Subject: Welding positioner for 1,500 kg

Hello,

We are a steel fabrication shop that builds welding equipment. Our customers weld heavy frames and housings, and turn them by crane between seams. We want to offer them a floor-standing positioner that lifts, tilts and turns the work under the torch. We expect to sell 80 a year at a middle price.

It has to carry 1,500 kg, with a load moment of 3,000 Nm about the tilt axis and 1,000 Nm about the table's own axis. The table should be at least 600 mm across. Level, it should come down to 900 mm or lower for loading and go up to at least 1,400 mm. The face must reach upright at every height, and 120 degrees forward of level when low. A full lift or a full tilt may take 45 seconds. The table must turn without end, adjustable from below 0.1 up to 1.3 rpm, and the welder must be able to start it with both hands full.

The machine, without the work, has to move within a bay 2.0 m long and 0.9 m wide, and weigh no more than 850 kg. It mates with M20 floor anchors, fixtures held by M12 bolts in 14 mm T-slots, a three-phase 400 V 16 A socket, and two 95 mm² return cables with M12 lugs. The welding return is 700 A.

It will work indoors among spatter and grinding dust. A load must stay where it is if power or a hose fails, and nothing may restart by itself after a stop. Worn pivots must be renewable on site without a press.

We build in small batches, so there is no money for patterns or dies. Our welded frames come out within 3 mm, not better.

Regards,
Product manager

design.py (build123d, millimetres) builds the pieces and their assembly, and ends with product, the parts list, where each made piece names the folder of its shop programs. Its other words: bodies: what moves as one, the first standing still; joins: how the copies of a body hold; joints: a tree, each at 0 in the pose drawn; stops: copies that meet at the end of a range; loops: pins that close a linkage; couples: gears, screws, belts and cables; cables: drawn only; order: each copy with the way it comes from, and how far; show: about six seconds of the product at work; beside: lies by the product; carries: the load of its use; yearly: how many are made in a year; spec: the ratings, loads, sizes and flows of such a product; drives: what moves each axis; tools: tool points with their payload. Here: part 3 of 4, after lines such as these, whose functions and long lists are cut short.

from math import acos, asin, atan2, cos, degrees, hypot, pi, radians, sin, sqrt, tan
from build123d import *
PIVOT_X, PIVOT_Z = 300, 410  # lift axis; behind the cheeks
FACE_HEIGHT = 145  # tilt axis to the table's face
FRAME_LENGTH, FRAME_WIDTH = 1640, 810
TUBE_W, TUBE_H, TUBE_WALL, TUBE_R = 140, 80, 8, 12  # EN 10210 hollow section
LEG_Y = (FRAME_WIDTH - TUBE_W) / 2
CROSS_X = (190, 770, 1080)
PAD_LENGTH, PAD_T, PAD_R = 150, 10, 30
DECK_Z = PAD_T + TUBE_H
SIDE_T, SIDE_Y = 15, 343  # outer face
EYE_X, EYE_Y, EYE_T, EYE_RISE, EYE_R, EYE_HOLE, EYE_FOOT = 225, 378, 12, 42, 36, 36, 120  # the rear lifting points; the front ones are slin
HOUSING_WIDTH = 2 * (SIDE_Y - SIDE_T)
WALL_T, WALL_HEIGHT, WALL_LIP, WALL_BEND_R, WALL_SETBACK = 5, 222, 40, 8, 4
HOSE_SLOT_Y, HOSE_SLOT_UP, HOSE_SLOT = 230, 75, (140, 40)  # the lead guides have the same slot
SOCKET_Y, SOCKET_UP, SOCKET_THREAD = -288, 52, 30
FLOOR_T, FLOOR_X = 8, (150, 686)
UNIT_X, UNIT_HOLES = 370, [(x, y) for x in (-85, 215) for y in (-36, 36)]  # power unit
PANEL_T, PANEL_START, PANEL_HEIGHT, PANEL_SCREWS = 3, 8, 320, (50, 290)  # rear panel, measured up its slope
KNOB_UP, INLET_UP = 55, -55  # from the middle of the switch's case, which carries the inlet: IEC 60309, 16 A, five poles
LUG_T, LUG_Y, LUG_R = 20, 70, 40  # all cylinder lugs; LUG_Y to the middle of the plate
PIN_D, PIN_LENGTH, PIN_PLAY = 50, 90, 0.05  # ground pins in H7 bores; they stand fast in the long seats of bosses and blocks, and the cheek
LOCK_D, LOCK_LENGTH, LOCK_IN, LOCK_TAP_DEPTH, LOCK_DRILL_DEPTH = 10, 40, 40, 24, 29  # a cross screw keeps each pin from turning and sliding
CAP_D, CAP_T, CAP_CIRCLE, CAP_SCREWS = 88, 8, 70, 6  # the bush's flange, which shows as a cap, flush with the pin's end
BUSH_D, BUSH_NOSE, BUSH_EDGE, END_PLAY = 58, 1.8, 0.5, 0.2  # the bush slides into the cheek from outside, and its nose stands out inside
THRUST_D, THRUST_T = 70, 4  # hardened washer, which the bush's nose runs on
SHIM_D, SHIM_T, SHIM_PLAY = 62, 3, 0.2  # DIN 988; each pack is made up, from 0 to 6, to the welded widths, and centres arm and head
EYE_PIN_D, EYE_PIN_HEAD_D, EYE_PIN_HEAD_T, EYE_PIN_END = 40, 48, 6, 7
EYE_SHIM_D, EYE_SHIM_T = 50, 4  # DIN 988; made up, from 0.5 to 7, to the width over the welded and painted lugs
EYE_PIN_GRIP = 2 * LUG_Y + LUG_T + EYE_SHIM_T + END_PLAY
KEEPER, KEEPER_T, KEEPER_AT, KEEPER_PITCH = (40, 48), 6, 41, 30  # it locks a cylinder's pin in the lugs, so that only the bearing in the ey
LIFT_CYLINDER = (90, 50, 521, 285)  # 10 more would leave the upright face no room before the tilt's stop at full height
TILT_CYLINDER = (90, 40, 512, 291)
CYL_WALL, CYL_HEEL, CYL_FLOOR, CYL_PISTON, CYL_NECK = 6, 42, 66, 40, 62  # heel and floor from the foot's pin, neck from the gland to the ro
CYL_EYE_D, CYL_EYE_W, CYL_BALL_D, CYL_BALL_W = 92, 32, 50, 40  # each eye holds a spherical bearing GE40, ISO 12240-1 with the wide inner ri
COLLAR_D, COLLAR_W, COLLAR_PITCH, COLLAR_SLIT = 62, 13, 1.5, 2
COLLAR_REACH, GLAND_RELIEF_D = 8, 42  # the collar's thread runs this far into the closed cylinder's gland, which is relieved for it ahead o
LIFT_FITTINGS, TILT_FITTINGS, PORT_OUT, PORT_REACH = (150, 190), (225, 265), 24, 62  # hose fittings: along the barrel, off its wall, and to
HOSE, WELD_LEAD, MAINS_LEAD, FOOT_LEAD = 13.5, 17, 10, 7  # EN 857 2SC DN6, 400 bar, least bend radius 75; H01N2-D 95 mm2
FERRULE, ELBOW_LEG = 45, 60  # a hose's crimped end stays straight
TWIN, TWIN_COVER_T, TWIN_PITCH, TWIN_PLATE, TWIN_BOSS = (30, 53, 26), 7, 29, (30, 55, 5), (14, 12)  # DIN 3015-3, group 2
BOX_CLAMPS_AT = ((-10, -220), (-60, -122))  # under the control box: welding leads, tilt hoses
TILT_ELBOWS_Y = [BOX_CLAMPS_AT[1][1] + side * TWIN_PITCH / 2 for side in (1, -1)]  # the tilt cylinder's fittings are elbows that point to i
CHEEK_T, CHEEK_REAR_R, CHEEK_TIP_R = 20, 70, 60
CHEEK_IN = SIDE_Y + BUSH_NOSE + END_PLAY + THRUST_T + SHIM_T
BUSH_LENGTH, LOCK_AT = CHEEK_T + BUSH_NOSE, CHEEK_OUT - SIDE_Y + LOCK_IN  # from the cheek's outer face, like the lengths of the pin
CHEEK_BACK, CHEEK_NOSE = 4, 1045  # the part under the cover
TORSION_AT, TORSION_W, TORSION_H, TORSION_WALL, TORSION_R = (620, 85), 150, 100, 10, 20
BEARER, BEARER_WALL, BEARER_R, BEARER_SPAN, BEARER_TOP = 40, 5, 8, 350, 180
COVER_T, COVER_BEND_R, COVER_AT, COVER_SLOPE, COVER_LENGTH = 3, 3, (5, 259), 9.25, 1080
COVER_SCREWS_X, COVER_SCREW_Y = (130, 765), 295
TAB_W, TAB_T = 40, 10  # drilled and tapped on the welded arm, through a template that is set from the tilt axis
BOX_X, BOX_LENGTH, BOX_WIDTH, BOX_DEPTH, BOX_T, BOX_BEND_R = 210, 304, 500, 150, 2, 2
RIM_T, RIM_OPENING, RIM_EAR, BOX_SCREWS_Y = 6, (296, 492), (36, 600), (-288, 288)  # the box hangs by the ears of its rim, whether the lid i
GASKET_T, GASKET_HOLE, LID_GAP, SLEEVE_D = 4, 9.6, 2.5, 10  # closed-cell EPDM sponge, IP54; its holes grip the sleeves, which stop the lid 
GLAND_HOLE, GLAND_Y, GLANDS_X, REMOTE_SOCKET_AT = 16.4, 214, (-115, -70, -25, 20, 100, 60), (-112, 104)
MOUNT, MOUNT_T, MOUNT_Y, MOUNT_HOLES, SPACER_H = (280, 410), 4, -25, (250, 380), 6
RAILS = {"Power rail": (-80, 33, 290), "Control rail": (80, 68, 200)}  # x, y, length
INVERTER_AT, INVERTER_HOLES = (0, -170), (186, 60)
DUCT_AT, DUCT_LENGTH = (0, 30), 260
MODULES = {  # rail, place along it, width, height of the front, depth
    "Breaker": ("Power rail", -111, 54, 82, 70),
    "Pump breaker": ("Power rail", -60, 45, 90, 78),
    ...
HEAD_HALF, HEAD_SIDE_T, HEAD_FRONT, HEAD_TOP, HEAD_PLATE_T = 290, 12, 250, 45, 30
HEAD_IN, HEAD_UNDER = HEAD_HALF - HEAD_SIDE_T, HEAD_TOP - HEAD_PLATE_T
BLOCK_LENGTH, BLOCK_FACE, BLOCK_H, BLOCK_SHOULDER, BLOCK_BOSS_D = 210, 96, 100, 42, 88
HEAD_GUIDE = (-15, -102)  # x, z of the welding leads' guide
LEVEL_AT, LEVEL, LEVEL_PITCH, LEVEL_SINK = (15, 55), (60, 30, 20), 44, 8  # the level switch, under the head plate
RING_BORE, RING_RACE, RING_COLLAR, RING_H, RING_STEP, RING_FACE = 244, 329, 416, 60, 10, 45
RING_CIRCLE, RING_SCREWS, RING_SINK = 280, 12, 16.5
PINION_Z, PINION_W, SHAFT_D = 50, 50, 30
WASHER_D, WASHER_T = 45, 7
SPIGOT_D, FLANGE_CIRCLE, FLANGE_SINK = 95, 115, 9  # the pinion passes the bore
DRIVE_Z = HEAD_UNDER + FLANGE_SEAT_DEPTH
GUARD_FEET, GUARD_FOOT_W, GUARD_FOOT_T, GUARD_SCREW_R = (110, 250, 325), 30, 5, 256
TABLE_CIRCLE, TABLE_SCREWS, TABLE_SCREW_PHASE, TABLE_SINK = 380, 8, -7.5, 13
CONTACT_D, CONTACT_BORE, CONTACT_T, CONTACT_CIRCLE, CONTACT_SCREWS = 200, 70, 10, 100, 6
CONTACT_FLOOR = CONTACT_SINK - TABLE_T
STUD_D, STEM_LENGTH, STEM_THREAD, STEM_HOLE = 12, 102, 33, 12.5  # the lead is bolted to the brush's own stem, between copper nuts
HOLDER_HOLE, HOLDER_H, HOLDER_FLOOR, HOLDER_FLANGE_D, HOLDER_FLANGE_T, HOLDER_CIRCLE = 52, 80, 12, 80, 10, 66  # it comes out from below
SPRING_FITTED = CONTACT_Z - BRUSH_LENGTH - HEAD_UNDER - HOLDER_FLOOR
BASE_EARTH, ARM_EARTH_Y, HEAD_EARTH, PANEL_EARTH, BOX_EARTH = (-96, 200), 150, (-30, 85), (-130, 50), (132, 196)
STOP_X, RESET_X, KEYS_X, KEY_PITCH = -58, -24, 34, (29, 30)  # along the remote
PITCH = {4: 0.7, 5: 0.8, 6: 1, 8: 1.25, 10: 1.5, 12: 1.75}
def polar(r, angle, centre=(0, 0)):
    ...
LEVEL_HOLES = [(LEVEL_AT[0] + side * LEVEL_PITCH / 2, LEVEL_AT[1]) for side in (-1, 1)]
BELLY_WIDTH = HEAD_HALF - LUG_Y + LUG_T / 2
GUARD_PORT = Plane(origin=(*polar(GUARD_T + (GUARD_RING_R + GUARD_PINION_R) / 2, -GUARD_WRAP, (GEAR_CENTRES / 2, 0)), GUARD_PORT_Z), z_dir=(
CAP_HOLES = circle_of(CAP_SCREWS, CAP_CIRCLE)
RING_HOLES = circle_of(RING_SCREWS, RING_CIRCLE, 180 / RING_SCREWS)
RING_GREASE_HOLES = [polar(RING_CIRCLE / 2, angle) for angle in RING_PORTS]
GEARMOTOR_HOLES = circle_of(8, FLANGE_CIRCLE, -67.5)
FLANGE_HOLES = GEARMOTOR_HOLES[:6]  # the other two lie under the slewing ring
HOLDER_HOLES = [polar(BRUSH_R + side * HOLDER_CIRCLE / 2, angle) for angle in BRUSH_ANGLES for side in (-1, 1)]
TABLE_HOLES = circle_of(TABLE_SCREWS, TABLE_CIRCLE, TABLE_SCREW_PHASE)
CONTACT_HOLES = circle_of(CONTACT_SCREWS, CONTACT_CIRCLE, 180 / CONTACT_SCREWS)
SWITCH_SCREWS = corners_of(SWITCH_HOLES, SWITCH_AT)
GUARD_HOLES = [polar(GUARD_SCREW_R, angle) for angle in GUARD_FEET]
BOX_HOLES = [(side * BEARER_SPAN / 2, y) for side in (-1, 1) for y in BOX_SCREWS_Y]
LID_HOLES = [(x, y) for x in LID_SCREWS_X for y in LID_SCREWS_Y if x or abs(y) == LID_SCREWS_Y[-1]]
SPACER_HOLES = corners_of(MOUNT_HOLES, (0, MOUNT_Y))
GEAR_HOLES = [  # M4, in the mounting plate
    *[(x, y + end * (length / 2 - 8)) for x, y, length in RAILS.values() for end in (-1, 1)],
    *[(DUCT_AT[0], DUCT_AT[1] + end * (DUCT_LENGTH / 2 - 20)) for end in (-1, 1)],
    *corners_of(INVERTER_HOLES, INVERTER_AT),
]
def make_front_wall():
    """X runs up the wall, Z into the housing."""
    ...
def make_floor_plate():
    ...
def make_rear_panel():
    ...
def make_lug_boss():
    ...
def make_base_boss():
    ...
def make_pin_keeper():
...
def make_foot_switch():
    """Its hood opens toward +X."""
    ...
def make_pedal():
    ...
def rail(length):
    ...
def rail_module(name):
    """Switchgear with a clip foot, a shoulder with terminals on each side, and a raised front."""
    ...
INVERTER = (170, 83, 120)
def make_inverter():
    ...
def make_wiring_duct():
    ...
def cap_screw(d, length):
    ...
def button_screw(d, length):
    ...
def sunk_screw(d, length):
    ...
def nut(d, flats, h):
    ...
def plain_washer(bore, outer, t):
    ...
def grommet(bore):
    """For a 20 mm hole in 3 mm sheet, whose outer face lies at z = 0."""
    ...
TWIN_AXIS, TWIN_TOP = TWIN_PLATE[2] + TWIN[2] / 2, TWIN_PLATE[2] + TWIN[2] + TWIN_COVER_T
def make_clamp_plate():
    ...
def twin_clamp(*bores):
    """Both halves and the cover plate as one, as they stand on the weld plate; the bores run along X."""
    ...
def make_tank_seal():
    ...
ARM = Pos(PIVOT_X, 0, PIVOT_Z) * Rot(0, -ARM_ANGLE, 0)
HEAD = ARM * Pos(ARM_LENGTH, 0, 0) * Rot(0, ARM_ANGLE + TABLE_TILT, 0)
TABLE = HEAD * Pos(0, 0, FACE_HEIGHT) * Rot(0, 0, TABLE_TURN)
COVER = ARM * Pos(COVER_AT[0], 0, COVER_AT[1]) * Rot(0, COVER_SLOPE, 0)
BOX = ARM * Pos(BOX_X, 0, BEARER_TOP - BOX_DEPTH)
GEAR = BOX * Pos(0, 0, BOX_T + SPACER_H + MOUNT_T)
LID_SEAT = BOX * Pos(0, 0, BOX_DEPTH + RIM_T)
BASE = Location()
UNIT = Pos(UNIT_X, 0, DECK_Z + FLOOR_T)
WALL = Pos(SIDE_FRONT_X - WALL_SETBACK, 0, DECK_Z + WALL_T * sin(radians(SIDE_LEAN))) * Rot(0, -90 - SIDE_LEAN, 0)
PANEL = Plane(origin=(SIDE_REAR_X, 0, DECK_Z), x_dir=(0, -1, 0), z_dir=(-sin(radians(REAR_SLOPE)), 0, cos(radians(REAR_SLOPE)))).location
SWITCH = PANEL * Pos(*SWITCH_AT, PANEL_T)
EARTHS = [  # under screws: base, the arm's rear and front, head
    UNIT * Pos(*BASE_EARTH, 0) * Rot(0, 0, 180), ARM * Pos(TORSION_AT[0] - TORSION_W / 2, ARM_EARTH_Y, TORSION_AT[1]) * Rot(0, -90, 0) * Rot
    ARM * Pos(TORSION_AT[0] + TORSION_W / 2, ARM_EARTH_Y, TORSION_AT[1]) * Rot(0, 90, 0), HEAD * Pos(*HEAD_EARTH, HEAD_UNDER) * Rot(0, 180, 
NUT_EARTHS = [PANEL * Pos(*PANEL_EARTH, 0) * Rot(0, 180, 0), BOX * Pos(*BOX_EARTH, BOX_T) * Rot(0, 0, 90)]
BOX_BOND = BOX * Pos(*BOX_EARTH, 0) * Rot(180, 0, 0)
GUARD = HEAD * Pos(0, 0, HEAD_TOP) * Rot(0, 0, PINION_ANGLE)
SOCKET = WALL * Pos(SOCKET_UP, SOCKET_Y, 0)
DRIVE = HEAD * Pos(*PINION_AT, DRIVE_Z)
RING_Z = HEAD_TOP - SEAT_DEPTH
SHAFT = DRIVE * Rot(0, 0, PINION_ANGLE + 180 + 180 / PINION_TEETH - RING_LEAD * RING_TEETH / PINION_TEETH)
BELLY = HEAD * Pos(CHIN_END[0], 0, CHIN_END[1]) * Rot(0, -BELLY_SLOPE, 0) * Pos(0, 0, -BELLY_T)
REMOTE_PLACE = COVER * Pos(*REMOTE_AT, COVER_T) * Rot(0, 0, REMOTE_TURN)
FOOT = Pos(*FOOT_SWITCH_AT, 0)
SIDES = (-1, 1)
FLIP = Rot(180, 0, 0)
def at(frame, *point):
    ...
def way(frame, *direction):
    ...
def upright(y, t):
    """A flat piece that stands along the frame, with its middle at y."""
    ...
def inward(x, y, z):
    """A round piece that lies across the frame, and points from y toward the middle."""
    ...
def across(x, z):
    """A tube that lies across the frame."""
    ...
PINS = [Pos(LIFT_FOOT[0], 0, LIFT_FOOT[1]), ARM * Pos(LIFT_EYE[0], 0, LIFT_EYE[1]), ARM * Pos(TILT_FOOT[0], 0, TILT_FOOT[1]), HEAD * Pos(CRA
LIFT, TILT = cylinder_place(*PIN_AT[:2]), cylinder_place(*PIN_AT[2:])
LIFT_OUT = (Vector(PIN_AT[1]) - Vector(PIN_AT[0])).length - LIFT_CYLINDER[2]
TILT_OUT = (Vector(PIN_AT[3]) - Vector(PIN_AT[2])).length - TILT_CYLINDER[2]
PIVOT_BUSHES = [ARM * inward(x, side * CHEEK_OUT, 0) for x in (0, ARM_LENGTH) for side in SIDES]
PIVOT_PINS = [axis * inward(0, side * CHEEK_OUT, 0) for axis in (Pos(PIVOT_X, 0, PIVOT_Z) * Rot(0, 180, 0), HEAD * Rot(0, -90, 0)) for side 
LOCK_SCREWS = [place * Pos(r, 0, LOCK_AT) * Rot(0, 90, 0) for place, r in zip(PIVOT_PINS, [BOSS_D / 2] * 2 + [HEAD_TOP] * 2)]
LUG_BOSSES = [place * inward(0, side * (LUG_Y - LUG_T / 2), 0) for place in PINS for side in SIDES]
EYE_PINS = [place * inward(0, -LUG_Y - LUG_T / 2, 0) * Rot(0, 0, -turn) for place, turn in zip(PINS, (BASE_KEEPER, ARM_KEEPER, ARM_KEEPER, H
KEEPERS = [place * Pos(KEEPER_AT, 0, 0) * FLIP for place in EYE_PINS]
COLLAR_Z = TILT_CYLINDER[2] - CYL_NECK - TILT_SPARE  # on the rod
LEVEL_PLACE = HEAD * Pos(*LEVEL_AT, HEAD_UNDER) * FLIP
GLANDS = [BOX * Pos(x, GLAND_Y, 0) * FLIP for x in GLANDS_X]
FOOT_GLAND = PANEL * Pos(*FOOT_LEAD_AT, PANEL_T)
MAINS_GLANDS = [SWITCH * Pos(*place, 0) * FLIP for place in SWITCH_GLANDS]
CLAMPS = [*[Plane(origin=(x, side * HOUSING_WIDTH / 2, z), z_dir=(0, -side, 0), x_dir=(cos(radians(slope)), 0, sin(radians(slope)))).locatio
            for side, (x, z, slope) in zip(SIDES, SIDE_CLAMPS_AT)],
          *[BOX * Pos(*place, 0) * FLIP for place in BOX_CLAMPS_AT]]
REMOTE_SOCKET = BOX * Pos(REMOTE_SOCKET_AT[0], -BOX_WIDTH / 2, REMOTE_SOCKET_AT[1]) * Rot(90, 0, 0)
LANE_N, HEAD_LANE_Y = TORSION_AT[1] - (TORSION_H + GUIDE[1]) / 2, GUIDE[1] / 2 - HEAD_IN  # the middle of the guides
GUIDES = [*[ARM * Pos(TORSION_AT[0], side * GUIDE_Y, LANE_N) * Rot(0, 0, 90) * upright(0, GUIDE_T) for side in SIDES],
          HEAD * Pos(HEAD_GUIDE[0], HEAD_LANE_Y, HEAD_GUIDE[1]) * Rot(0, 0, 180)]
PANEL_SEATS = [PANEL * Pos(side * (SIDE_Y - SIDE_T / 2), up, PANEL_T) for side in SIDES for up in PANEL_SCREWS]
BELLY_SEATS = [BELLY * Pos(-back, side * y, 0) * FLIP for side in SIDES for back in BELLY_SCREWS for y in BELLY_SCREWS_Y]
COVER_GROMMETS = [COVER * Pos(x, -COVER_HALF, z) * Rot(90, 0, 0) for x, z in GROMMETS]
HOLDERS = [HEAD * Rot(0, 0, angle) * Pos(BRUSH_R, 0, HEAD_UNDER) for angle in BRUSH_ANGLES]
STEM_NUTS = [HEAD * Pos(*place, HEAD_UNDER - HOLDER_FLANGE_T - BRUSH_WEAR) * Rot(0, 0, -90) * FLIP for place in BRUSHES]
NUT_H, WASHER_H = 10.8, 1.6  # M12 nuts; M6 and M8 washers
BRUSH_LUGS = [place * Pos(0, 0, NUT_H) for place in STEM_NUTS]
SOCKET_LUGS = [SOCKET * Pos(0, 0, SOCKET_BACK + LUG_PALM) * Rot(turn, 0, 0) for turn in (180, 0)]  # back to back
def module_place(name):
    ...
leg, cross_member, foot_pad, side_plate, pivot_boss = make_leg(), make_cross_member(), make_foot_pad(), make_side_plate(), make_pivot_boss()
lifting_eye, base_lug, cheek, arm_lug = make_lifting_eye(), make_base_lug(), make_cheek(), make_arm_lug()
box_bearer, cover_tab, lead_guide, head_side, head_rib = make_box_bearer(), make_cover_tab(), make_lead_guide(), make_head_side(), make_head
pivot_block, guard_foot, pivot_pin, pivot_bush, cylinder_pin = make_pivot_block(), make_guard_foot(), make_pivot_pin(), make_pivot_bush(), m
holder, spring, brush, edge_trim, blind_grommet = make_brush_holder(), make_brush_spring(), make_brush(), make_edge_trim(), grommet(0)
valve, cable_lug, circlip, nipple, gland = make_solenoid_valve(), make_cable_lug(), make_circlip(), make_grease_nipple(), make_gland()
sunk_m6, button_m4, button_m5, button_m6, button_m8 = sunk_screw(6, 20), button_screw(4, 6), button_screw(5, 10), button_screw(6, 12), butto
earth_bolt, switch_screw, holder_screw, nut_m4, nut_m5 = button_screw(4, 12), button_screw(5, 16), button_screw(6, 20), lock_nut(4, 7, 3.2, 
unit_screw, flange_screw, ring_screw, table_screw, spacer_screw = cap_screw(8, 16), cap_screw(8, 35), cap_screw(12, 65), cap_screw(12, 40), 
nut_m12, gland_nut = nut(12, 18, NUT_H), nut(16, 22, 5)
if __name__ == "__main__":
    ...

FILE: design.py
    washer_m6, washer_m8, spacer = plain_washer(6.4, 12, WASHER_H), plain_washer(8.4, 16, WASHER_H), plain_washer(5.3, SLEEVE_D, SPACER_H)
    valve_screw, tie_bolt = cap_screw(5, 50), cap_screw(8, 120)
    ring_terminal, magnet, box_screw, lid_sleeve = make_ring_terminal(), make_magnet(), button_screw(5, 12), plain_washer(5.3, SLEEVE_D, LID_GAP)
    clamp_plate, lead_clamp, clamp_screw = make_clamp_plate(), twin_clamp(WELD_LEAD, WELD_LEAD), cap_screw(8, 35)
    thrust_washer, pivot_shim = plain_washer(PIN_D + SHIM_PLAY, THRUST_D, THRUST_T), plain_washer(PIN_D + SHIM_PLAY, SHIM_D, SHIM_T)
    eye_shim, pin_keeper, keeper_screw = plain_washer(EYE_PIN_D + SHIM_PLAY, EYE_SHIM_D, EYE_SHIM_T), make_pin_keeper(), cap_screw(6, 16)
    head_front, sheet_screw, level_screw = make_head_front(), button_screw(6, 16), cap_screw(4, 20)
    base_boss, eye_boss, lock_screw = make_base_boss(), make_lug_boss(), sunk_screw(LOCK_D, LOCK_LENGTH)
    assembly = Compound(children=[
        *[Pos(FRAME_LENGTH / 2, side * LEG_Y, PAD_T + TUBE_H / 2) * leg for side in SIDES],  # Leg
        *[across(x, PAD_T + TUBE_H / 2) * cross_member for x in CROSS_X],  # Cross member
        *[Pos(x, side * LEG_Y, 0) * Rot(0, 0, turn) * foot_pad for side in SIDES for x, turn in ((0, 180), (FRAME_LENGTH, 0))],  # Foot pad
        *[upright(side * (SIDE_Y - SIDE_T / 2), SIDE_T) * side_plate for side in SIDES],  # Side plate
        *[inward(PIVOT_X, side * SIDE_Y, PIVOT_Z) * pivot_boss for side in SIDES],  # Pivot boss
        *[Pos(EYE_X, 0, DECK_Z) * upright(side * EYE_Y, EYE_T) * lifting_eye for side in SIDES],  # Lifting eye
        *[PINS[0] * upright(side * LUG_Y, LUG_T) * base_lug for side in SIDES],  # Base lug
        *[place * base_boss for place in LUG_BOSSES[:2]],  # Base boss
        WALL * make_front_wall(),  # Front wall-1
        UNIT * Pos(0, 0, -FLOOR_T) * make_floor_plate(),  # Floor plate-1
        PANEL * make_rear_panel(),  # Rear panel-1
        *[place * washer_m6 for place in PANEL_SEATS],  # Panel washer
        *[place * Pos(0, 0, WASHER_H) * sheet_screw for place in PANEL_SEATS],  # Panel screw
        SWITCH * make_main_switch(),  # Main switch-1
        SWITCH * Pos(0, KNOB_UP, SWITCH_CASE[2]) * make_switch_knob(),  # Switch knob-1
        SWITCH * Pos(0, INLET_UP, SWITCH_CASE[2]) * make_mains_inlet(),  # Mains inlet-1
        *[PANEL * Pos(*place, PANEL_T + FLANGE_T) * switch_screw for place in SWITCH_SCREWS],  # Switch screw
        *[PANEL * Pos(*place, 0) * FLIP * nut_m5 for place in SWITCH_SCREWS],  # Switch nut
        *[place * ring_terminal for place in (*EARTHS, *NUT_EARTHS, BOX_BOND)],  # Earth terminal
        *[place * Pos(0, 0, 1) * button_m4 for place in EARTHS],  # Earth screw
        *[place * earth_bolt for place in (PANEL * Pos(*PANEL_EARTH, PANEL_T), BOX_BOND * Pos(0, 0, 1))],  # Earth bolt
        *[place * Pos(0, 0, 1) * nut_m4 for place in NUT_EARTHS],  # Earth nut
        UNIT * make_pump_block(),  # Pump block-1
        UNIT * make_oil_tank(),  # Oil tank-1
        UNIT * PUMP_AXIS.location * Pos(0, 0, -PUMP_HALF - SEAL_GROOVE_DEPTH / 2) * make_tank_seal(),  # Tank seal-1
        UNIT * make_pump_motor(),  # Pump motor-1
        UNIT * PUMP_AXIS.location * make_pump_rotor(),  # Pump rotor-1
        UNIT * PUMP_AXIS.location * make_pump_shaft(),  # Pump shaft-1
        *[UNIT * inward(x, PUMP_HALF + PUMP_FLANGE_T, z) * FLIP * tie_bolt for x, z in TIE_HOLES],  # Tie bolt
        UNIT * Pos(*JUNCTION_AT) * make_junction_box(),  # Junction box-1
        *[UNIT * Pos(JUNCTION_AT[0] + 1, y, z) * Rot(0, 90, 0) * button_m4 for y, z in JUNCTION_SCREWS],  # Junction screw
        *[UNIT * Pos(x, 0, VALVE_DECK) * valve for x in VALVES_X],  # Solenoid valve
        *[UNIT * Pos(x, 0, VALVE_DECK + 42) * Pos(*place) * valve_screw for x in VALVES_X for place in VALVE_HOLES],  # Valve screw
        *[UNIT * Pos(*place, UNIT_FOOT_T) * washer_m8 for place in UNIT_HOLES],  # Unit washer
        *[UNIT * Pos(*place, UNIT_FOOT_T + WASHER_H) * unit_screw for place in UNIT_HOLES],  # Unit screw
        SOCKET * make_welding_socket(),  # Welding socket-1
        SOCKET * Pos(0, 0, WALL_T) * nut(SOCKET_THREAD, 36, 7),  # Socket nut-1
        SOCKET * Pos(0, 0, -SOCKET_FRONT) * FLIP * make_terminal_nut(),  # Terminal nut-1
        *[place * clamp_plate for place in CLAMPS],  # Clamp plate
        *[place * lead_clamp for place in CLAMPS[::2]],  # Lead clamp
        CLAMPS[1] * twin_clamp(FOOT_LEAD, MAINS_LEAD),  # Cable clamp-1
        CLAMPS[3] * twin_clamp(HOSE, HOSE),  # Hose clamp-1
        *[place * Pos(0, 0, TWIN_TOP) * clamp_screw for place in CLAMPS],  # Clamp screw
        LIFT * cylinder_barrel(LIFT_CYLINDER, LIFT_FITTINGS),  # Lift barrel-1
        LIFT * Pos(0, 0, LIFT_OUT) * cylinder_rod(LIFT_CYLINDER),  # Lift rod-1
        TILT * cylinder_barrel(TILT_CYLINDER, TILT_FITTINGS, TILT_ELBOWS_Y, COLLAR_REACH),  # Tilt barrel-1
        TILT * Pos(0, 0, TILT_OUT) * cylinder_rod(TILT_CYLINDER),  # Tilt rod-1
        TILT * Pos(0, 0, TILT_OUT + COLLAR_Z) * make_stop_collar(),  # Stop collar-1
        *[place * cylinder_pin for place in EYE_PINS],  # Cylinder pin
        *[place * pin_keeper for place in KEEPERS],  # Pin keeper
        *[place * Pos(0, side * KEEPER_PITCH / 2, KEEPER_T) * keeper_screw for place in KEEPERS for side in SIDES],  # Keeper screw
        *[place * Pos(0, 0, 2 * LUG_Y + LUG_T) * eye_shim for place in EYE_PINS],  # Pin shim
        *[place * Pos(0, 0, EYE_PIN_GRIP + 0.05) * circlip for place in EYE_PINS],  # Circlip
        *[place * pivot_bush for place in PIVOT_BUSHES],  # Pivot bush
        *[place * pivot_pin for place in PIVOT_PINS],  # Pivot pin
        *[place * lock_screw for place in LOCK_SCREWS],  # Lock screw
        *[place * Pos(0, 0, BUSH_LENGTH + END_PLAY + THRUST_T) * pivot_shim for place in PIVOT_PINS],  # Pivot shim
        *[place * Pos(0, 0, BUSH_LENGTH + END_PLAY) * thrust_washer for place in PIVOT_PINS],  # Thrust washer
        *[place * Pos(*hole, -CAP_T) * FLIP * sunk_m6 for place in PIVOT_BUSHES for hole in CAP_HOLES],  # Pin screw
        *[place * Pos(0, 0, -CAP_T) * FLIP * nipple for place in PIVOT_PINS],  # Grease nipple
        *[HEAD * Pos(*place, HEAD_UNDER) * FLIP * nipple for place in RING_GREASE_HOLES],  # Grease nipple
        *[ARM * upright(side * (CHEEK_IN + CHEEK_T / 2), CHEEK_T) * cheek for side in SIDES],  # Cheek
        ARM * across(*TORSION_AT) * make_torsion_tube(),  # Torsion tube-1
        *[ARM * upright(side * LUG_Y, LUG_T) * arm_lug for side in SIDES],  # Arm lug
        *[place * eye_boss for place in LUG_BOSSES[2:]],  # Lug boss
        *[ARM * across(BOX_X + side * BEARER_SPAN / 2, BEARER_TOP - BEARER / 2) * box_bearer for side in SIDES],  # Box bearer
        ARM * Pos(CHEEK_BACK, 0, 0) * Rot(0, -90, 0) * make_back_plate(),  # Back plate-1
        *[place * lead_guide for place in GUIDES],  # Lead guide
        *[place * edge_trim for place in (*GUIDES, WALL * Pos(HOSE_SLOT_UP, HOSE_SLOT_Y, 0) * Rot(0, 0, 90))],  # Edge trim
        *[COVER * Pos(x, side * COVER_SCREW_Y, -TAB_T) * Rot(0, 0, 90 * side) * cover_tab for side in SIDES for x in COVER_SCREWS_X],  # Cover tab
        COVER * make_cover(),  # Cover-1
        *[COVER * Pos(x, side * COVER_SCREW_Y, COVER_T) * button_m8 for side in SIDES for x in COVER_SCREWS_X],  # Cover screw
        COVER_GROMMETS[0] * grommet(9),  # Grommet-1
        *[place * blind_grommet for place in (COVER_GROMMETS[1], GUARD * GUARD_PORT.location)],  # Blind grommet
        BOX * make_control_box(),  # Control box-1
        BOX * upright((BOX_WIDTH - BOX_T) / 2, BOX_T) * make_box_end(),  # Box end-1
        BOX * upright((BOX_T - BOX_WIDTH) / 2, BOX_T) * make_socket_end(),  # Socket end-1
        LID_SEAT * Pos(0, 0, -RIM_T) * make_box_rim(),  # Box rim-1
        *[LID_SEAT * Pos(*place, 0) * box_screw for place in BOX_HOLES],  # Box screw
        LID_SEAT * Pos(0, 0, (LID_GAP - GASKET_T) / 2) * make_lid_gasket(),  # Lid gasket-1
        *[LID_SEAT * Pos(*place, 0) * lid_sleeve for place in LID_HOLES],  # Lid sleeve
        LID_SEAT * Pos(0, 0, LID_GAP) * make_box_lid(),  # Box lid-1
        *[LID_SEAT * Pos(*place, LID_GAP + BOX_T) * button_m5 for place in LID_HOLES],  # Lid screw
        *[place * gland for place in (*GLANDS, FOOT_GLAND, *MAINS_GLANDS)],  # Gland
        *[place * Pos(0, 0, -BOX_T) * FLIP * gland_nut for place in (*GLANDS, REMOTE_SOCKET)],  # Gland nut
        FOOT_GLAND * Pos(0, 0, -PANEL_T) * FLIP * gland_nut,  # Gland nut-8
        REMOTE_SOCKET * make_remote_socket(),  # Remote socket-1
        REMOTE_SOCKET * make_remote_plug(),  # Remote plug-1
        GEAR * Pos(0, 0, -MOUNT_T) * make_mounting_plate(),  # Mounting plate-1
        *[BOX * Pos(*place, BOX_T) * spacer for place in SPACER_HOLES],  # Spacer
        *[GEAR * Pos(*place, 0) * spacer_screw for place in SPACER_HOLES],  # Spacer screw
        *[BOX * Pos(*place, 0) * FLIP * nut_m5 for place in SPACER_HOLES],  # Spacer nut
        GEAR * Pos(*RAILS["Power rail"][:2], 0) * rail(RAILS["Power rail"][2]),  # Power rail-1
        GEAR * Pos(*RAILS["Control rail"][:2], 0) * rail(RAILS["Control rail"][2]),  # Control rail-1
        GEAR * Pos(*DUCT_AT, 0) * make_wiring_duct(),  # Wiring duct-1
        GEAR * Pos(*INVERTER_AT, 0) * make_inverter(),  # Inverter-1
        *[GEAR * Pos(*place, 1) * button_m4 for place in GEAR_HOLES],  # Rail screw
        module_place("Breaker") * rail_module("Breaker"),  # Breaker-1
        module_place("Pump breaker") * rail_module("Pump breaker"),  # Pump breaker-1
        module_place("Pump contactor") * rail_module("Pump contactor"),  # Pump contactor-1
        module_place("Drive contactor") * rail_module("Drive contactor"),  # Drive contactor-1
        module_place("Safety relay") * rail_module("Safety relay"),  # Safety relay-1
        module_place("Power terminals") * rail_module("Power terminals"),  # Power terminals-1
        module_place("Power supply") * rail_module("Power supply"),  # Power supply-1
        module_place("Valve relays") * rail_module("Valve relays"),  # Valve relays-1
        module_place("Terminals") * rail_module("Terminals"),  # Terminals-1
        HEAD * Pos(0, 0, HEAD_UNDER) * make_head_plate(),  # Head plate-1
        *[HEAD * upright(side * (HEAD_HALF - HEAD_SIDE_T / 2), HEAD_SIDE_T) * head_side for side in SIDES],  # Head side
        *[HEAD * Pos(0, side * HEAD_IN, HEAD_TOP - BLOCK_H) * Rot(0, 0, 90 - 90 * side) * pivot_block for side in SIDES],  # Pivot block
        *[HEAD * upright(side * LUG_Y, LUG_T) * head_rib for side in SIDES],  # Head rib
        *[HEAD * Pos(HEAD_FRONT, side * (HEAD_IN - FRONT_WIDTH / 2), 0) * Rot(0, -90, 0) * head_front for side in SIDES],  # Head front
        BELLY * Pos(0, BELLY_WIDTH / 2 - HEAD_HALF, 0) * make_near_service_cover(),  # Near service cover-1
        BELLY * Pos(0, HEAD_HALF - BELLY_WIDTH / 2, 0) * make_far_service_cover(),  # Far service cover-1
        *[place * washer_m6 for place in BELLY_SEATS],  # Service washer
        *[place * Pos(0, 0, WASHER_H) * sheet_screw for place in BELLY_SEATS],  # Service screw
        LEVEL_PLACE * make_level_switch(),  # Level switch-1
        *[HEAD * Pos(*place, HEAD_UNDER - LEVEL[2] + LEVEL_SINK) * FLIP * level_screw for place in LEVEL_HOLES],  # Level screw
        DRIVE * make_gearmotor(),  # Gearmotor-1
        *[DRIVE * Pos(*place, HEAD_TOP - FLANGE_SINK - DRIVE_Z) * flange_screw for place in FLANGE_HOLES],  # Flange screw
        SHAFT * make_output_shaft(),  # Output shaft-1
        SHAFT * Pos(SHAFT_D / 2 - 4, 0, SHAFT_SHOULDER + PINION_W / 2) * make_key(),  # Key-1
        SHAFT * Pos(0, 0, SHAFT_SHOULDER) * make_pinion(),  # Pinion-1
        SHAFT * Pos(0, 0, SHAFT_SHOULDER + PINION_W) * make_end_washer(),  # End washer-1
        SHAFT * Pos(0, 0, SHAFT_SHOULDER + PINION_W + WASHER_T) * sunk_screw(10, 25),  # Pinion screw-1
        HEAD * Pos(0, 0, RING_Z) * make_inner_ring(),  # Inner ring-1
        TABLE * Pos(0, 0, RING_Z - FACE_HEIGHT) * make_toothed_ring(),  # Toothed ring-1
        *[HEAD * Pos(*place, RING_Z + RING_H - RING_SINK) * ring_screw for place in RING_HOLES],  # Ring screw
        GUARD * make_gear_guard(),  # Gear guard-1
        *[HEAD * Rot(0, 0, angle) * Pos(GUARD_SCREW_R, 0, HEAD_TOP) * guard_foot for angle in GUARD_FEET],  # Guard foot
        *[HEAD * Pos(*place, HEAD_TOP + GUARD_FOOT_T) * button_m6 for place in GUARD_HOLES],  # Guard screw
        *[place * holder for place in HOLDERS],  # Brush holder
        *[HEAD * Pos(*place, HEAD_UNDER - HOLDER_FLANGE_T) * FLIP * washer_m6 for place in HOLDER_HOLES],  # Holder washer
        *[HEAD * Pos(*place, HEAD_UNDER - HOLDER_FLANGE_T - WASHER_H) * FLIP * holder_screw for place in HOLDER_HOLES],  # Holder screw
        *[place * Pos(0, 0, HOLDER_FLOOR) * spring for place in HOLDERS],  # Brush spring
        *[place * Pos(0, 0, HOLDER_FLOOR + SPRING_FITTED) * brush for place in HOLDERS],  # Brush
        *[place * nut_m12 for place in STEM_NUTS],  # Stem nut
        *[place * cable_lug for place in BRUSH_LUGS + SOCKET_LUGS],  # Cable lug
        *[place * Pos(0, 0, LUG_PALM) * nut_m12 for place in BRUSH_LUGS + SOCKET_LUGS[1:]],  # Lug nut
        TABLE * make_faceplate(),  # Faceplate-1
        *[TABLE * Pos(*place, -TABLE_SINK) * table_screw for place in TABLE_HOLES],  # Table screw
        TABLE * Pos(0, 0, CONTACT_FLOOR) * FLIP * make_contact_ring(),  # Contact ring-1
        *[TABLE * Pos(*place, CONTACT_FLOOR - CONTACT_T) * FLIP * sunk_m6 for place in CONTACT_HOLES],  # Contact screw
        REMOTE_PLACE * make_remote(),  # Remote-1
        *[REMOTE_PLACE * Pos(x, 0, 0) * magnet for x in MAGNETS_X],  # Magnet
        REMOTE_PLACE * Pos(KEYS_X, 0, REMOTE[2]) * make_remote_keys(),  # Remote keys-1
        REMOTE_PLACE * Pos(STOP_X, 0, REMOTE[2]) * make_stop_button(),  # Stop button-1
        REMOTE_PLACE * Pos(RESET_X, 0, REMOTE[2]) * make_reset_button(),  # Reset button-1
        FOOT * make_foot_switch(),  # Foot switch-1
        FOOT * Pos(0, 0, 4) * make_pedal(),  # Pedal-1
    ])


GREY, YELLOW = "#c6c9c7 paint", "#f0cc0a paint"
S355, S235, DC01, ALLOY_STEEL = "structural steel S355", "mild steel S235", "steel DC01", "alloy steel 42CrMo4"
LIFT_UNIT = "hydraulic cylinder 90/50 x 285, 200 bar, 521 closed, with maintenance-free spherical eyes GE40 and load-holding valve with manual release"
TILT_UNIT = "hydraulic cylinder 90/40 x 291, 200 bar, 512 closed, with maintenance-free spherical eyes GE40, adjustable stop collar and double counterbalance valve with manual release"
PUMP = "hydraulic gear pump 2.5 cm3 with manifold, relief valve and filter, 3.3 L/min at 175 bar"
PUMP_MOTOR = "three-phase flange motor 400 V 1.1 kW, 1,400 rpm"
GEARMOTOR = "helical-worm gear motor 400 V 0.37 kW with brake and thermistor, 180:1, 260 N m"
SLEWING_RING = "four-point ball slewing bearing 329, sealed, 90 outer teeth of module 5, two grease ports in the mounting face"
MAIN_SWITCH = "enclosed lockable main switch 400 V 16 A, three poles, with built-on mains inlet IEC 60309, IP44"
PENDANT = "hand remote 24 V with emergency stop, reset button, changeover keys and magnetic back"
FOOT_SWITCH = "foot switch 24 V, one make and one break contact, with guard hood"


def made(name, material, finish, **more):
    return {name: {"folder": name.lower().replace(" ", "_"), "material": material, "finish": finish, **more}}


def bought(name, what, finish, grams, material="steel", **more):
    return {name: {"bought": what, "finish": finish, "material": material, "grams": grams, **more}}


def thread(male, d, pitch, z0, z1, place=(0, 0)):
    return {"male": male, "d": d, "pitch": pitch, "from": [*place, z0], "to": [*place, z1]}


def tapped(d, start, end):
    return {"male": False, "d": d, "pitch": PITCH[d], "from": start, "to": end}


def copies(name, first, last=None):
    """Name-1 to Name-first, or Name-first to Name-last."""
    return [f"{name}-{i}" for i in (range(first, last + 1) if last else range(1, first + 1))]


def put(names, frame=None, direction=(0, 0, 1), travel=100):
    step = {"put": [names] if isinstance(names, str) else names}
    return {**step, "from": way(frame, *direction), "travel": travel} if frame else step


def put_by(name, frame, *moves):
    return {"put": [name], "path": [way(frame, *move) for move in moves]}

def lug_steps(lug, near, far, frame, *way_in):
    """A pair of lugs; each gets its bosses on the bench, on a mandrel."""
    return [step for i, bosses, side in ((1, near, Y), (2, far, NEAR)) for step in (
        {"group": f"{lug.lower()} {i}", "steps": [put(f"{lug}-{i}"), put(bosses, BASE, side, 30)]}, put(f"@{lug.lower()} {i}", frame, *way_in))]


def pivot_steps(first):
    """Both pins of an axis, each with its shims and washer, its cross screw, its bush and its nipple."""
    return [step for i, side in ((first, -1), (first + 1, 1)) for step in (
        *[put(f"{name}-{i}", ARM, LOW if first > 1 else BACK, 120) for name in ("Pivot shim", "Thrust washer")],
        put(f"Pivot pin-{i}", BASE, (0, side, 0), 110), put(f"Lock screw-{i}", LOCK_SCREWS[i - 1], Z, 50), put(f"Pivot bush-{i}", BASE, (0, side, 0), 40),
        put(copies("Pin screw", CAP_SCREWS * (i - 1) + 1, CAP_SCREWS * i), BASE, (0, side, 0), 30),
        put(f"Grease nipple-{i}", BASE, (0, side, 0), 20))]


def eye_pin_steps(i, frame, out):
    return [put_by(f"Cylinder pin-{i}", frame, (0, -EYE_PIN_GRIP - EYE_PIN_END - 2, 0), out),
            *[put_by(f"{name}-{i}", frame, (0, 20, 0), out) for name in ("Pin shim", "Circlip")],
            put_by(f"Pin keeper-{i}", frame, (0, -30, 0), out), put(copies("Keeper screw", 2 * i - 1, 2 * i), frame, NEAR, 30)]


def cable(d, finish, *stations):
    """Each station is a body, a frame, a point in it and the way that the cable runs there."""
    return {"d": d, "finish": finish, "through": [[body, at(frame, *point), list(Vector(way(frame, *heading)).normalized())] for body, frame, point, heading in stations]}


X, Y, Z = (1, 0, 0), (0, 1, 0), (0, 0, 1)
BACK, NEAR, LOW = (-1, 0, 0), (0, -1, 0), (0, 0, -1)
BLACK, GREY_LEAD, EARTH_WIRE = "black rubber", "#a3a59e rubber", "#7aa82a plastic"
LANE_Z, GLAND_TIP = 323, 25  # the valves' cable crosses over the power unit
LEAD_LANE_Y = 12 - HOUSING_WIDTH / 2  # the welding leads pass between the tank and the side plate


def guide(y):
    return ("arm", ARM, (TORSION_AT[0], y, LANE_N), X)


def clamped(i, side):
    """Into and out of one bore of a twin clamp."""
    return [("base" if i < 2 else "arm", CLAMPS[i], (end * TWIN[0] / 2, side * TWIN_PITCH / 2, TWIN_AXIS), X) for end in SIDES]


def lift_hose(i, y):
    x = LIFT_CYLINDER[0] / 2 + CYL_WALL + PORT_OUT
    return cable(HOSE, BLACK, *[("base", UNIT, (VALVES_X[i], PORT_Y + run, PORT_Z), Y) for run in (0, FERRULE)], ("base", WALL, (HOSE_SLOT_UP, y, 0), (-0.2, 0.15, -1)),
                 *[("lift barrel", LIFT, (x, PORT_REACH + run, LIFT_FITTINGS[1 - i]), NEAR) for run in (FERRULE, 0)])


def tilt_hose(i):
    """A loop behind the tank is its slack for the lift, and a sag under the arm that for the cylinder's swing; both allow for 4% of shortening under pressure."""
    x, y, side = TILT_CYLINDER[0] / 2 + CYL_WALL + PORT_OUT, TILT_ELBOWS_Y[1 - i], 1 - 2 * i
    return cable(HOSE, BLACK, ("base", UNIT, (TILT_PORTS_X, TILT_PORTS_Y - ELBOW_LEG, TILT_PORTS_Z[i]), NEAR),
                 ("base", BASE, (247, y - 62, 265 - 9 * side), (0.15, -0.5, 1)), ("arm", ARM, (22, y - 44, 8), (1, 0.7, 0.4)), *clamped(3, side),
                 ("arm", ARM, (300 + 4 * side, y, -76), (1, 0, -1.9)), ("arm", ARM, (418 + 5 * side, y, -147), X), ("tilt barrel", TILT, (x, y, TILT_FITTINGS[1 - i] - ELBOW_LEG), Z))


def welding_lead(i):
    """The loop round the tank is the slack for the lift, the one in front of the torsion tube that for the tilt; the head's guide keeps its pull off the brush."""
    end, x, side = (LUG_REACH, 0, LUG_BARREL / 2), (12, -16)[i], 1 - 2 * i
    y = BOX_CLAMPS_AT[0][1] - side * TWIN_PITCH / 2
    return cable(WELD_LEAD, BLACK, ("base", SOCKET_LUGS[i], end, X), *clamped(0, side), ("base", BASE, (325, LEAD_LANE_Y, 145 + side * 15), BACK),
                 ("base", BASE, (214 + side * 7, y - 66, 266), (0, 0.35, 1)), ("arm", ARM, (13, y - 20, -2), (1, 0.25, 0.15)), *clamped(2, side), guide(y),
                 ("arm", ARM, (795, y + 120 - side * 8, 64 - side * 14), (1, 0, -0.1)), ("head", HEAD, (x - 14, HEAD_LANE_Y, HEAD_GUIDE[1] - 56 - side * 14), (0.6, 0, 1)), ("head", HEAD, (x, HEAD_LANE_Y, HEAD_GUIDE[1]), Z),
                 ("head", BRUSH_LUGS[1 - i], end, BACK))


def from_switch(i, x=0):
    """Out of the main switch's case, through one of its glands."""
    return [("base", MAINS_GLANDS[i], (x, 0, z), Z) for z in (-GLAND_THREAD - 2, GLAND_TIP)]


def into_box(i, *terminal):
    """Up through a gland, and over the switchgear to a terminal."""
    return [("arm", GLANDS[i], (0, 0, GLAND_TIP), LOW), *terminal]


def looped_into_box(i, y, *terminal):
    """Through the lift axis along the lane y, and down in a slack loop that ends under a gland."""
    d = BOX_X + GLANDS_X[i]
    return [("arm", ARM, (0, y, 2), (1, 0, 0.1)), ("arm", ARM, (d / 2 - 10, y, -55), (1, 0, -1.2)), ("arm", ARM, (d - 48, (y + GLAND_Y) / 2, -88), (1, (GLAND_Y - y) / 120, 0)),
            ("arm", GLANDS[i], (0, 0, GLAND_TIP + 20), LOW), ("arm", GLANDS[i], (0, 0, GLAND_TIP), LOW), *terminal]


def tilt_loop(y, top):
    """Through the far lead guide, and in a loop that is the slack for the tilt."""
    return [guide(y + 60), ("arm", ARM, (776, y + 165, 17), (0.6, 0, 1)), ("arm", ARM, (803, y + 5, top), (1, -1.1, -0.1))]


def terminal(name, side, along=0, heading=LOW):
    """A screw terminal on a module's shoulder."""
    _, _, _, height, depth = MODULES[name]
    return ("arm", module_place(name), (side * (height / 2 - 8), along, depth - 14), heading)


def gear(point, heading):
    return ("arm", GEAR, point, heading)


def wires(start, end, top, d=4):
    """A bundle that rises from one terminal, crosses at the height top over the mounting plate, and drops to another."""
    a, b = [Vector(at(GEAR.inverse() * frame, *point)) for _, frame, point, _ in (start, end)]
    run = Vector(b.X - a.X, b.Y - a.Y)
    r, heading = min(5 * d, run.length / 2), run.normalized()
    crests = [a + heading * r, b - heading * r] if run.length > 2.5 * r else [(a + b) / 2]
    rise, drop = [[gear((p.X, p.Y, top - r), upright_way)] * (top - r > p.Z + 5) for p, upright_way in ((a, Z), (b, LOW))]
    return cable(d, BLACK, (*start[:3], Z), *rise, *[gear((p.X, p.Y, top), tuple(heading)) for p in crests], *drop, end)


def over_edge(i, end):
    """From a gland over the edge of the mounting plate to a power terminal."""
    x, y, _ = at(GEAR.inverse() * end[1], *end[2])
    return [gear((GLANDS_X[i], GLAND_Y, 50), Z), gear(((x + GLANDS_X[i]) / 2, (y + GLAND_Y) / 2, 87), (x - GLANDS_X[i], y - GLAND_Y, 0)), gear((x, y, 50), LOW), end]


def to_inverter(start, x, top, z, d):
    """Along the duct, to the terminals in the inverter's side."""
    x0, y0, _ = at(GEAR.inverse() * start[1], *start[2])
    return cable(d, BLACK, (*start[:3], Z), gear(((x0 + x) / 2, y0 - 22, top), (x - x0, -44, 0)), gear((x, -40, z), NEAR), gear((x, INVERTER_SIDE, z), NEAR))


def valve_lead(i, side):
    x, y = JUNCTION_AT[0] + 8 + 12 * (1 - i), side * 18
    return cable(5, BLACK, ("base", UNIT, (x, y, JUNCTION_AT[2] + JUNCTION[2] / 2), Z), ("base", UNIT, (x, side * 30, 190 + 8 * (1 - i)), (0, 0.3 * side, 1)),
                 ("base", UNIT, ((x + VALVES_X[i]) / 2, side * 50, 215 + 14 * (1 - i)), (-1, 0.5 * side, 0)),
                 ("base", UNIT, (VALVES_X[i], side * SOLENOID_Y, VALVE_DECK + SOLENOID_PLUG), LOW))


def on_cover(x, y, heading, layer=0):
    return ("arm", COVER, (x, y, COVER_T + 4.7 + 9.2 * layer), (*polar(1, heading), 0))


INVERTER_SIDE = INVERTER_AT[1] + INVERTER[1] / 2

# Supply rails
#   400 V, 3 phases and earth, 10 A: inlet and main switch in one case, mains cable 5 x 1.5, power terminals, breaker.
#     Earth goes from the inlet to the rear panel and the base, and by the terminals' earth clamps to both motors and the control box;
#     bonding wires lead on to the arm and the head. Lid and covers are screwed down on bright metal.
#   24 V, 3.75 A: the isolating power supply, on two phases behind the breaker (0.4 A at 400 V).
#     Two solenoids at once take 2.5 A; safety relay, contactor coils, valve relays, level switch, remote and foot switch 0.8 A.
# Loads and inputs
#   Pump motor, 1.1 kW, 2.6 A: pump breaker, pump contactor, power terminals; cable 4 x 1.5. A second contact of each valve relay
#     pulls the contactor in, so the pump runs only while a key is held. The pump breaker's break contact lies in the safety relay's
#     supply, so an overload drops both contactors and the valves' 24 V. It closes again when it has cooled, so the box stays shut,
#     but nothing runs before the reset button is used.
#   Table motor, 0.37 kW, 1.1 A, with its brake and thermistor: drive contactor, then the inverter's motor output, brake output and
#     thermistor input; screened cable 4 x 1 + 2 x 2 x 0.5.
#   Four solenoids (up, down, forward, back): four of the valve relays; cable 7 x 0.75 to the junction box, and 3 x 0.75 to each plug.
#   Level switch: the other two valve relays, by the terminals; cable 4 x 0.34. One drops when the face leans 2 deg back: it cuts "back" and turns
#     "up" over to "forward" until the face is level again. The other drops at 135 deg: it cuts "forward" and turns "down" over to "back".
#     A broken cable drops both, and neither cylinder moves.
#   Remote (keys to the valve relays; direction and speed knob to the inverter): cable 18 x 0.25, plug and socket, terminals.
#   Stop button, on the remote: it latches, and opens two channels of that cable to the safety relay, which drops both contactors and
#     the valves' 24 V; the valves centre, the load-holding valves shut and the brake falls in.
#   Reset button, on the remote: the safety relay's monitored start input, which acts as the button is let go. Its loop runs through the mirror
#     contacts of both contactors and the break contacts of the four keys and the pedal. So nothing restarts when the stop is released or
#     the mains comes back, or when the pump breaker has cooled, and the reset is refused while a contactor sticks, or a key or the pedal is held.
#   Foot switch: the inverter's start input and the reset loop, by the terminals; cable 5 x 0.5.
# The closed control box gives off its 45 W through 0.54 m2 of steel, at 16 K over the room; the inverter runs at half its rating.
# Oil, 175 bar: tank, strainer, gear pump, relief valve, two solenoid valves, four hoses, the cylinders' load-holding valves, filter, tank.
#   Every hose lies at a radius of about 100 or more over the whole of lift and tilt, and is 7% or more longer than the straight way.
# Welding return, 700 A: contact ring, two brushes (30 A/cm2) with their stems and copper nuts, two leads of 95 mm2, and the bolted
#   terminal in the front wall, which takes two more such leads. No welding current passes a bearing, or anything of steel.
CABLES = [
    lift_hose(0, 288), lift_hose(1, 269), tilt_hose(0), tilt_hose(1), welding_lead(0), welding_lead(1),
    cable(4, EARTH_WIRE,  # inlet to base, long enough to swing the rear panel aside
          *from_switch(1, -2.2), ("base", BASE, (205, 170, 125), (0, -1, -0.3)), ("base", BASE, (190, 90, 104), (-0.3, -1, 0)),
          ("base", BASE, (225, 55, 104), X), ("base", BASE, (245, 110, 104), (-0.3, 1, 0)), ("base", BASE, (222, 180, 104), Y), ("base", EARTHS[0], RING_TERMINAL, BACK)),
    cable(4, EARTH_WIRE,  # inlet to rear panel
          *from_switch(1, 2.2), ("base", PANEL, (-188, 68, -44), (1, -0.6, 0)), ("base", PANEL, (-168, 52, -20), (0, -0.2, 1)), ("base", NUT_EARTHS[0], RING_TERMINAL, BACK)),
    cable(4, EARTH_WIRE, terminal("Terminals", 1, 21, Z), gear((100, 172, 58), (0.2, 1, 0)), gear((116, 232, 30), (0.5, 0.3, -1)), ("arm", NUT_EARTHS[1], RING_TERMINAL, BACK)),
    cable(4, EARTH_WIRE, ("arm", BOX_BOND, RING_TERMINAL, X), ("arm", ARM, (480, ARM_EARTH_Y + 12, 26), (1, -0.2, 0)), ("arm", EARTHS[1], RING_TERMINAL, BACK)),
    cable(4, EARTH_WIRE,  # over the tilt axis
          ("arm", EARTHS[2], RING_TERMINAL, X), ("arm", ARM, (715, 205, 40), (0.2, 1, 0)), ("arm", ARM, (740, 280, 75), (0.5, 0, 1)),
          ("arm", ARM, (750, 200, 112), (0.1, -1, 0)), ("arm", ARM, (815, 125, 112), (1, -0.3, -0.15)),
          ("head", HEAD, (-76, 92, -48), (0.3, -0.1, 1)), ("head", EARTHS[3], RING_TERMINAL, BACK)),
    cable(MAINS_LEAD, GREY_LEAD,  # mains; the loop before the clamp lets the rear panel swing aside, and the one after it is the slack for the lift
          *from_switch(0), ("base", BASE, (256, 165, 245), (0.1, -1, -0.5)), ("base", BASE, (254, 128, 180), LOW), ("base", BASE, (242, 185, 128), Y),
          ("base", BASE, (228, 280, 150), (0, 1, 0.9)), *clamped(1, 1), ("base", BASE, (270, 314, 320), (1, 0, 0.3)), ("arm", ARM, (65, 275, -95), (0.8, -1, 0.2)),
          *into_box(0, *over_edge(0, terminal("Power terminals", -1)))),
    cable(9, GREY_LEAD,  # pump motor; the loop round its terminal box is the slack for the lift
          ("base", UNIT, PUMP_GLAND, BACK), ("base", BASE, (255, 185, 312), (0, 1, 0.1)), ("base", BASE, (315, 245, 320), (1, 0, 0.1)), ("arm", ARM, (105, 225, -95), (1, -0.2, 0.5)),
          *into_box(1, *over_edge(1, terminal("Power terminals", 1)))),
    cable(9, GREY_LEAD,  # valves
          ("base", UNIT, (JUNCTION_AT[0] + 28, 0, JUNCTION_AT[2] + JUNCTION[2] / 2), Z), ("base", UNIT, (JUNCTION_AT[0] + 22, 0, 190), (-0.1, 0, 1)),
          ("base", BASE, (535, 10, LANE_Z + 22), (-1, 0.3, 0)), ("base", BASE, (430, 56, LANE_Z + 4), BACK), ("base", BASE, (300, 58, LANE_Z - 6), BACK),
          ("base", BASE, (252, 75, 358), (0, 0.5, 1)),
          *looped_into_box(2, 130, gear((GLANDS_X[2], GLAND_Y, 60), Z), gear((10, 135, 100), (0.45, -1, 0)), terminal("Valve relays", -1))),
    cable(FOOT_LEAD, BLACK,  # foot switch
          ("base", FOOT, (-HOOD[0] / 2 - 20, 0, 22), BACK), ("base", BASE, (1100, 440, 3.6), (-1, -0.15, 0)), ("base", BASE, (160, 435, 3.6), BACK),
          ("base", BASE, (45, 410, 90), (-0.2, -0.5, 1)), ("base", FOOT_GLAND, (0, 0, GLAND_TIP), LOW), ("base", FOOT_GLAND, (0, 0, -GLAND_THREAD), LOW),
          ("base", BASE, (200, 312, 128), (1, 0.1, -0.3)), ("base", BASE, (244, 316, 170), Z), *clamped(1, -1), ("base", BASE, (250, 272, 345), (0.2, -0.6, 1)),
          *looped_into_box(3, 244, gear((GLANDS_X[3], GLAND_Y, 40), Z), gear((42, 181, 80), (0.6, -1, 0)), terminal("Terminals", -1, 21))),
    cable(10, "orange rubber",  # table motor
          gear((30, INVERTER_SIDE, 70), Y), gear((22, -40, 66), Y), gear((24, 60, 66), Y), gear((80, 175, 76), (1, 1, 0)), gear((GLANDS_X[4], GLAND_Y, 25), LOW),
          ("arm", GLANDS[4], (0, 0, GLAND_TIP), Z), ("arm", ARM, (355, 208, -36), (1, -0.1, 0)), *tilt_loop(107, 102),
          ("head", HEAD, (-58, 107, -75), (0.9, 0, 1)), ("head", DRIVE, MOTOR_GLAND, X)),
    cable(5, BLACK,  # level switch; it is tied to the table motor's cable
          terminal("Terminals", 1, 7, Z), gear((98, 140, 66), (-0.2, 1, 0)), gear((62, 186, 58), (-0.4, 1, -0.3)), gear((GLANDS_X[5], GLAND_Y, 20), LOW),
          ("arm", GLANDS[5], (0, 0, GLAND_TIP), Z), ("arm", ARM, (320, 198, -42), (1, -0.3, 0)), *tilt_loop(92, 92),
          ("head", HEAD, (2, 69, -77), (1, -0.7, 0.8)), ("head", LEVEL_PLACE, (0, 0, LEVEL[2] + LEVEL_PLUG[1]), LOW)),
    cable(5, BLACK,  # remote socket to terminals
          ("arm", REMOTE_SOCKET, (0, 0, -REMOTE_SOCKET_BACK), LOW), gear((-110, -150, 104), (0.1, 1, 0.3)), gear((-20, -40, 130), (0.6, 1, 0)), gear((48, 70, 110), (0.2, 1, -0.5)),
          terminal("Terminals", -1, -7)),
    cable(8, GREY_LEAD,  # remote; it slides through the grommet as the cover is lifted off, and stays plugged in
          ("arm", REMOTE_SOCKET, (0, 0, PLUG_END), Z),
          ("arm", COVER_GROMMETS[0], (0, 0, -7), Z), ("arm", COVER_GROMMETS[0], (0, 0, 9), Z), ("arm", COVER, (188, -415, -68), (1, 0, 0.9)),
          ("arm", COVER, (262, -374, 12), (0.5, 1, 0.2)), on_cover(325, -225, 60), on_cover(490, -115, 50), on_cover(420, 120, 100), on_cover(510, 250, 0), on_cover(590, 160, -95),
          on_cover(490, 60, 180, 1), on_cover(380, 150, 90, 1), on_cover(490, 215, -10, 2), ("arm", REMOTE_PLACE, REMOTE_LEAD, BACK)),
    *[valve_lead(i, side) for i in (0, 1) for side in SIDES],
    wires(terminal("Power terminals", -1, -14), terminal("Breaker", -1, 14), 122, 5),
    wires(terminal("Breaker", -1, -14), terminal("Pump breaker", -1), 92, 5), wires(terminal("Pump breaker", 1, -14), terminal("Pump contactor", 1, -14), 90),
    wires(terminal("Pump contactor", 1), terminal("Power terminals", 1, -14), 116, 5),
    wires(terminal("Breaker", -1), terminal("Drive contactor", -1), 104, 5), to_inverter(terminal("Drive contactor", 1), -12, 104, 80, 5),
    wires(terminal("Breaker", 1, -14), terminal("Power supply", 1), 122),
    wires(terminal("Power supply", -1), terminal("Safety relay", 1, -6), 122), wires(terminal("Safety relay", -1), terminal("Drive contactor", -1, -14), 116),
    wires(terminal("Safety relay", 1), terminal("Valve relays", -1, 21), 114), wires(terminal("Safety relay", 1, 6), terminal("Terminals", -1, -21), 114),
    wires(terminal("Valve relays", 1, 7), terminal("Terminals", 1, -7), 80), wires(terminal("Valve relays", -1, -21), terminal("Pump contactor", 1, 14), 96),
    to_inverter(terminal("Terminals", -1, 7), 8, 70, 54, 4),
    wires(terminal("Safety relay", -1, 6), terminal("Pump contactor", 1, -7), 132), wires(terminal("Pump contactor", -1, 14), terminal("Drive contactor", 1, -14), 94),
    wires(terminal("Safety relay", -1, -6), terminal("Pump breaker", -1, 14), 111),  # the relay's supply, through the overload's break contact
]

product = {
    "name": "Three-axis hydraulic welding positioner, 1,500 kg",
    "yearly": 80,
    "pieces": {
        **made("Leg", S355, GREY), **made("Cross member", S355, GREY), **made("Foot pad", S355, GREY), **made("Side plate", S355, GREY),
        **made("Pivot boss", S355, GREY), **made("Lifting eye", S355, GREY), **made("Base lug", S355, GREY), **made("Front wall", S235, GREY),
        **made("Floor plate", S235, GREY), **made("Rear panel", DC01, GREY),
        **made("Pivot pin", ALLOY_STEEL, GREY), **made("Pivot bush", "phosphor bronze", GREY, inside="bronze"), **made("Cylinder pin", ALLOY_STEEL, "blackened steel"),
        **made("Cheek", S355, GREY), **made("Torsion tube", S355, GREY), **made("Arm lug", S355, GREY),
        **made("Box bearer", S355, GREY), **made("Back plate", S235, GREY), **made("Lead guide", S235, GREY), **made("Cover tab", S235, GREY),
        **made("Cover", DC01, YELLOW), **made("Control box", DC01, GREY), **made("Box end", DC01, GREY), **made("Socket end", DC01, GREY),
        **made("Box rim", S235, GREY), **made("Lid gasket", "foam", "black rubber"), **made("Box lid", DC01, GREY),
        **made("Mounting plate", "galvanised steel DX51D", "zinc steel"),
        **made("Head plate", S355, GREY), **made("Head side", S355, GREY), **made("Pivot block", S355, GREY), **made("Head rib", S355, GREY),
        **made("Head front", S355, GREY), **made("Near service cover", DC01, GREY), **made("Far service cover", DC01, GREY),
        **made("Gear guard", S235, GREY), **made("Guard foot", S235, GREY),
        **made("Pinion", ALLOY_STEEL, "steel"), **made("End washer", "steel C45", "blackened steel"),
        **made("Faceplate", S355, "steel"), **made("Contact ring", "copper", "copper"),
        **made("Brush holder", "phenolic laminate", "brown plastic"), **made("Brush spring", "stainless steel 304", "stainless steel"),
        **made("Pin keeper", S235, "zinc steel"), **made("Lug boss", S355, GREY), **made("Base boss", S355, GREY),
        **bought("Lift barrel", LIFT_UNIT, GREY, 13500), **bought("Lift rod", LIFT_UNIT, "chrome", 9100),
        **bought("Tilt barrel", TILT_UNIT, GREY, 13600),
        **bought("Tilt rod", TILT_UNIT, "chrome", 6900, threads=[thread(True, TILT_CYLINDER[1], COLLAR_PITCH, TILT_CYLINDER[2] - CYL_EYE_D / 2, TILT_CYLINDER[2] - CYL_NECK - COLLAR_REACH)]),
        **bought("Stop collar", TILT_UNIT, "blackened steel", 170, threads=[thread(False, TILT_CYLINDER[1], COLLAR_PITCH, 0, COLLAR_W)]),
        **bought("Level switch", "inclination switch 24 V, two settable outputs, IP67, with plug M12", "yellow plastic", 70, "PC"),
        **bought("Pump block", PUMP, "aluminium", 9000, "aluminium",
                 threads=[thread(False, 5, 0.8, VALVE_DECK, VALVE_DECK - 12, (x + p[0], p[1])) for x in VALVES_X for p in VALVE_HOLES]
                 + [tapped(4, (JUNCTION_AT[0], y, z), (JUNCTION_AT[0] - 8, y, z)) for y, z in JUNCTION_SCREWS]),
        **bought("Junction box", "junction box for four valve leads, 24 V", "black plastic", 90, "PA6"),
        **bought("Oil tank", "oil tank 8 L with breather, filled", "black paint", 10500,
                 threads=[tapped(8, (x, -PUMP_HALF, z), (x, -PUMP_HALF - TIE_DEPTH, z)) for x, z in TIE_HOLES]),
        **bought("Pump motor", PUMP_MOTOR, "#3c5a78 paint", 9000, "aluminium"), **bought("Pump rotor", PUMP_MOTOR, "steel", 3800), **bought("Pump shaft", PUMP, "steel", 400),
        # Each valve is sold with its four O-rings. Centred, it opens A and B to the tank, so that the load-holding valves shut.
        **bought("Solenoid valve", "4/3 solenoid valve ISO 4401-03, spring-centred, 24 V 30 W", "blackened steel", 2000),
        **bought("Gearmotor", GEARMOTOR, "#3c5a78 paint", 19000, "cast iron", threads=[thread(False, 8, 1.25, 0, -20, p) for p in GEARMOTOR_HOLES]),
        **bought("Output shaft", GEARMOTOR, "steel", 2500, threads=[thread(False, 10, 1.5, SHAFT_END, SHAFT_END - 22)]),
        **bought("Key", "parallel key DIN 6885 A 8x7x40", "steel", 17),
        **bought("Inner ring", SLEWING_RING, "blackened steel", 17500),
        **bought("Toothed ring", SLEWING_RING, "blackened steel", 29000, threads=[thread(False, 12, 1.75, RING_STEP + RING_H, RING_STEP + RING_H - 28, p) for p in TABLE_HOLES]),
        **bought("Brush", "copper-graphite brush 40 x 30 on a copper stem M12, 350 A", "bronze", 310, "copper",
                 threads=[thread(True, STUD_D, 1.75, STEM_THREAD - STEM_LENGTH, -STEM_LENGTH)]),
        **bought("Cable lug", "cable lug DIN 46235 95 mm2 M12", "tin", 75, "copper"),
        **bought("Welding socket", "insulated feed-through terminal 800 A, copper bolt 20 with collars and studs M12", "black plastic", 260, "copper",
                 threads=[thread(True, SOCKET_THREAD, 1.5, 3, SOCKET_BODY), thread(True, STUD_D, 1.75, SOCKET_BACK, SOCKET_BACK + SOCKET_STUD),
                          thread(True, STUD_D, 1.75, -SOCKET_FRONT, -SOCKET_FRONT - SOCKET_STUD)]),
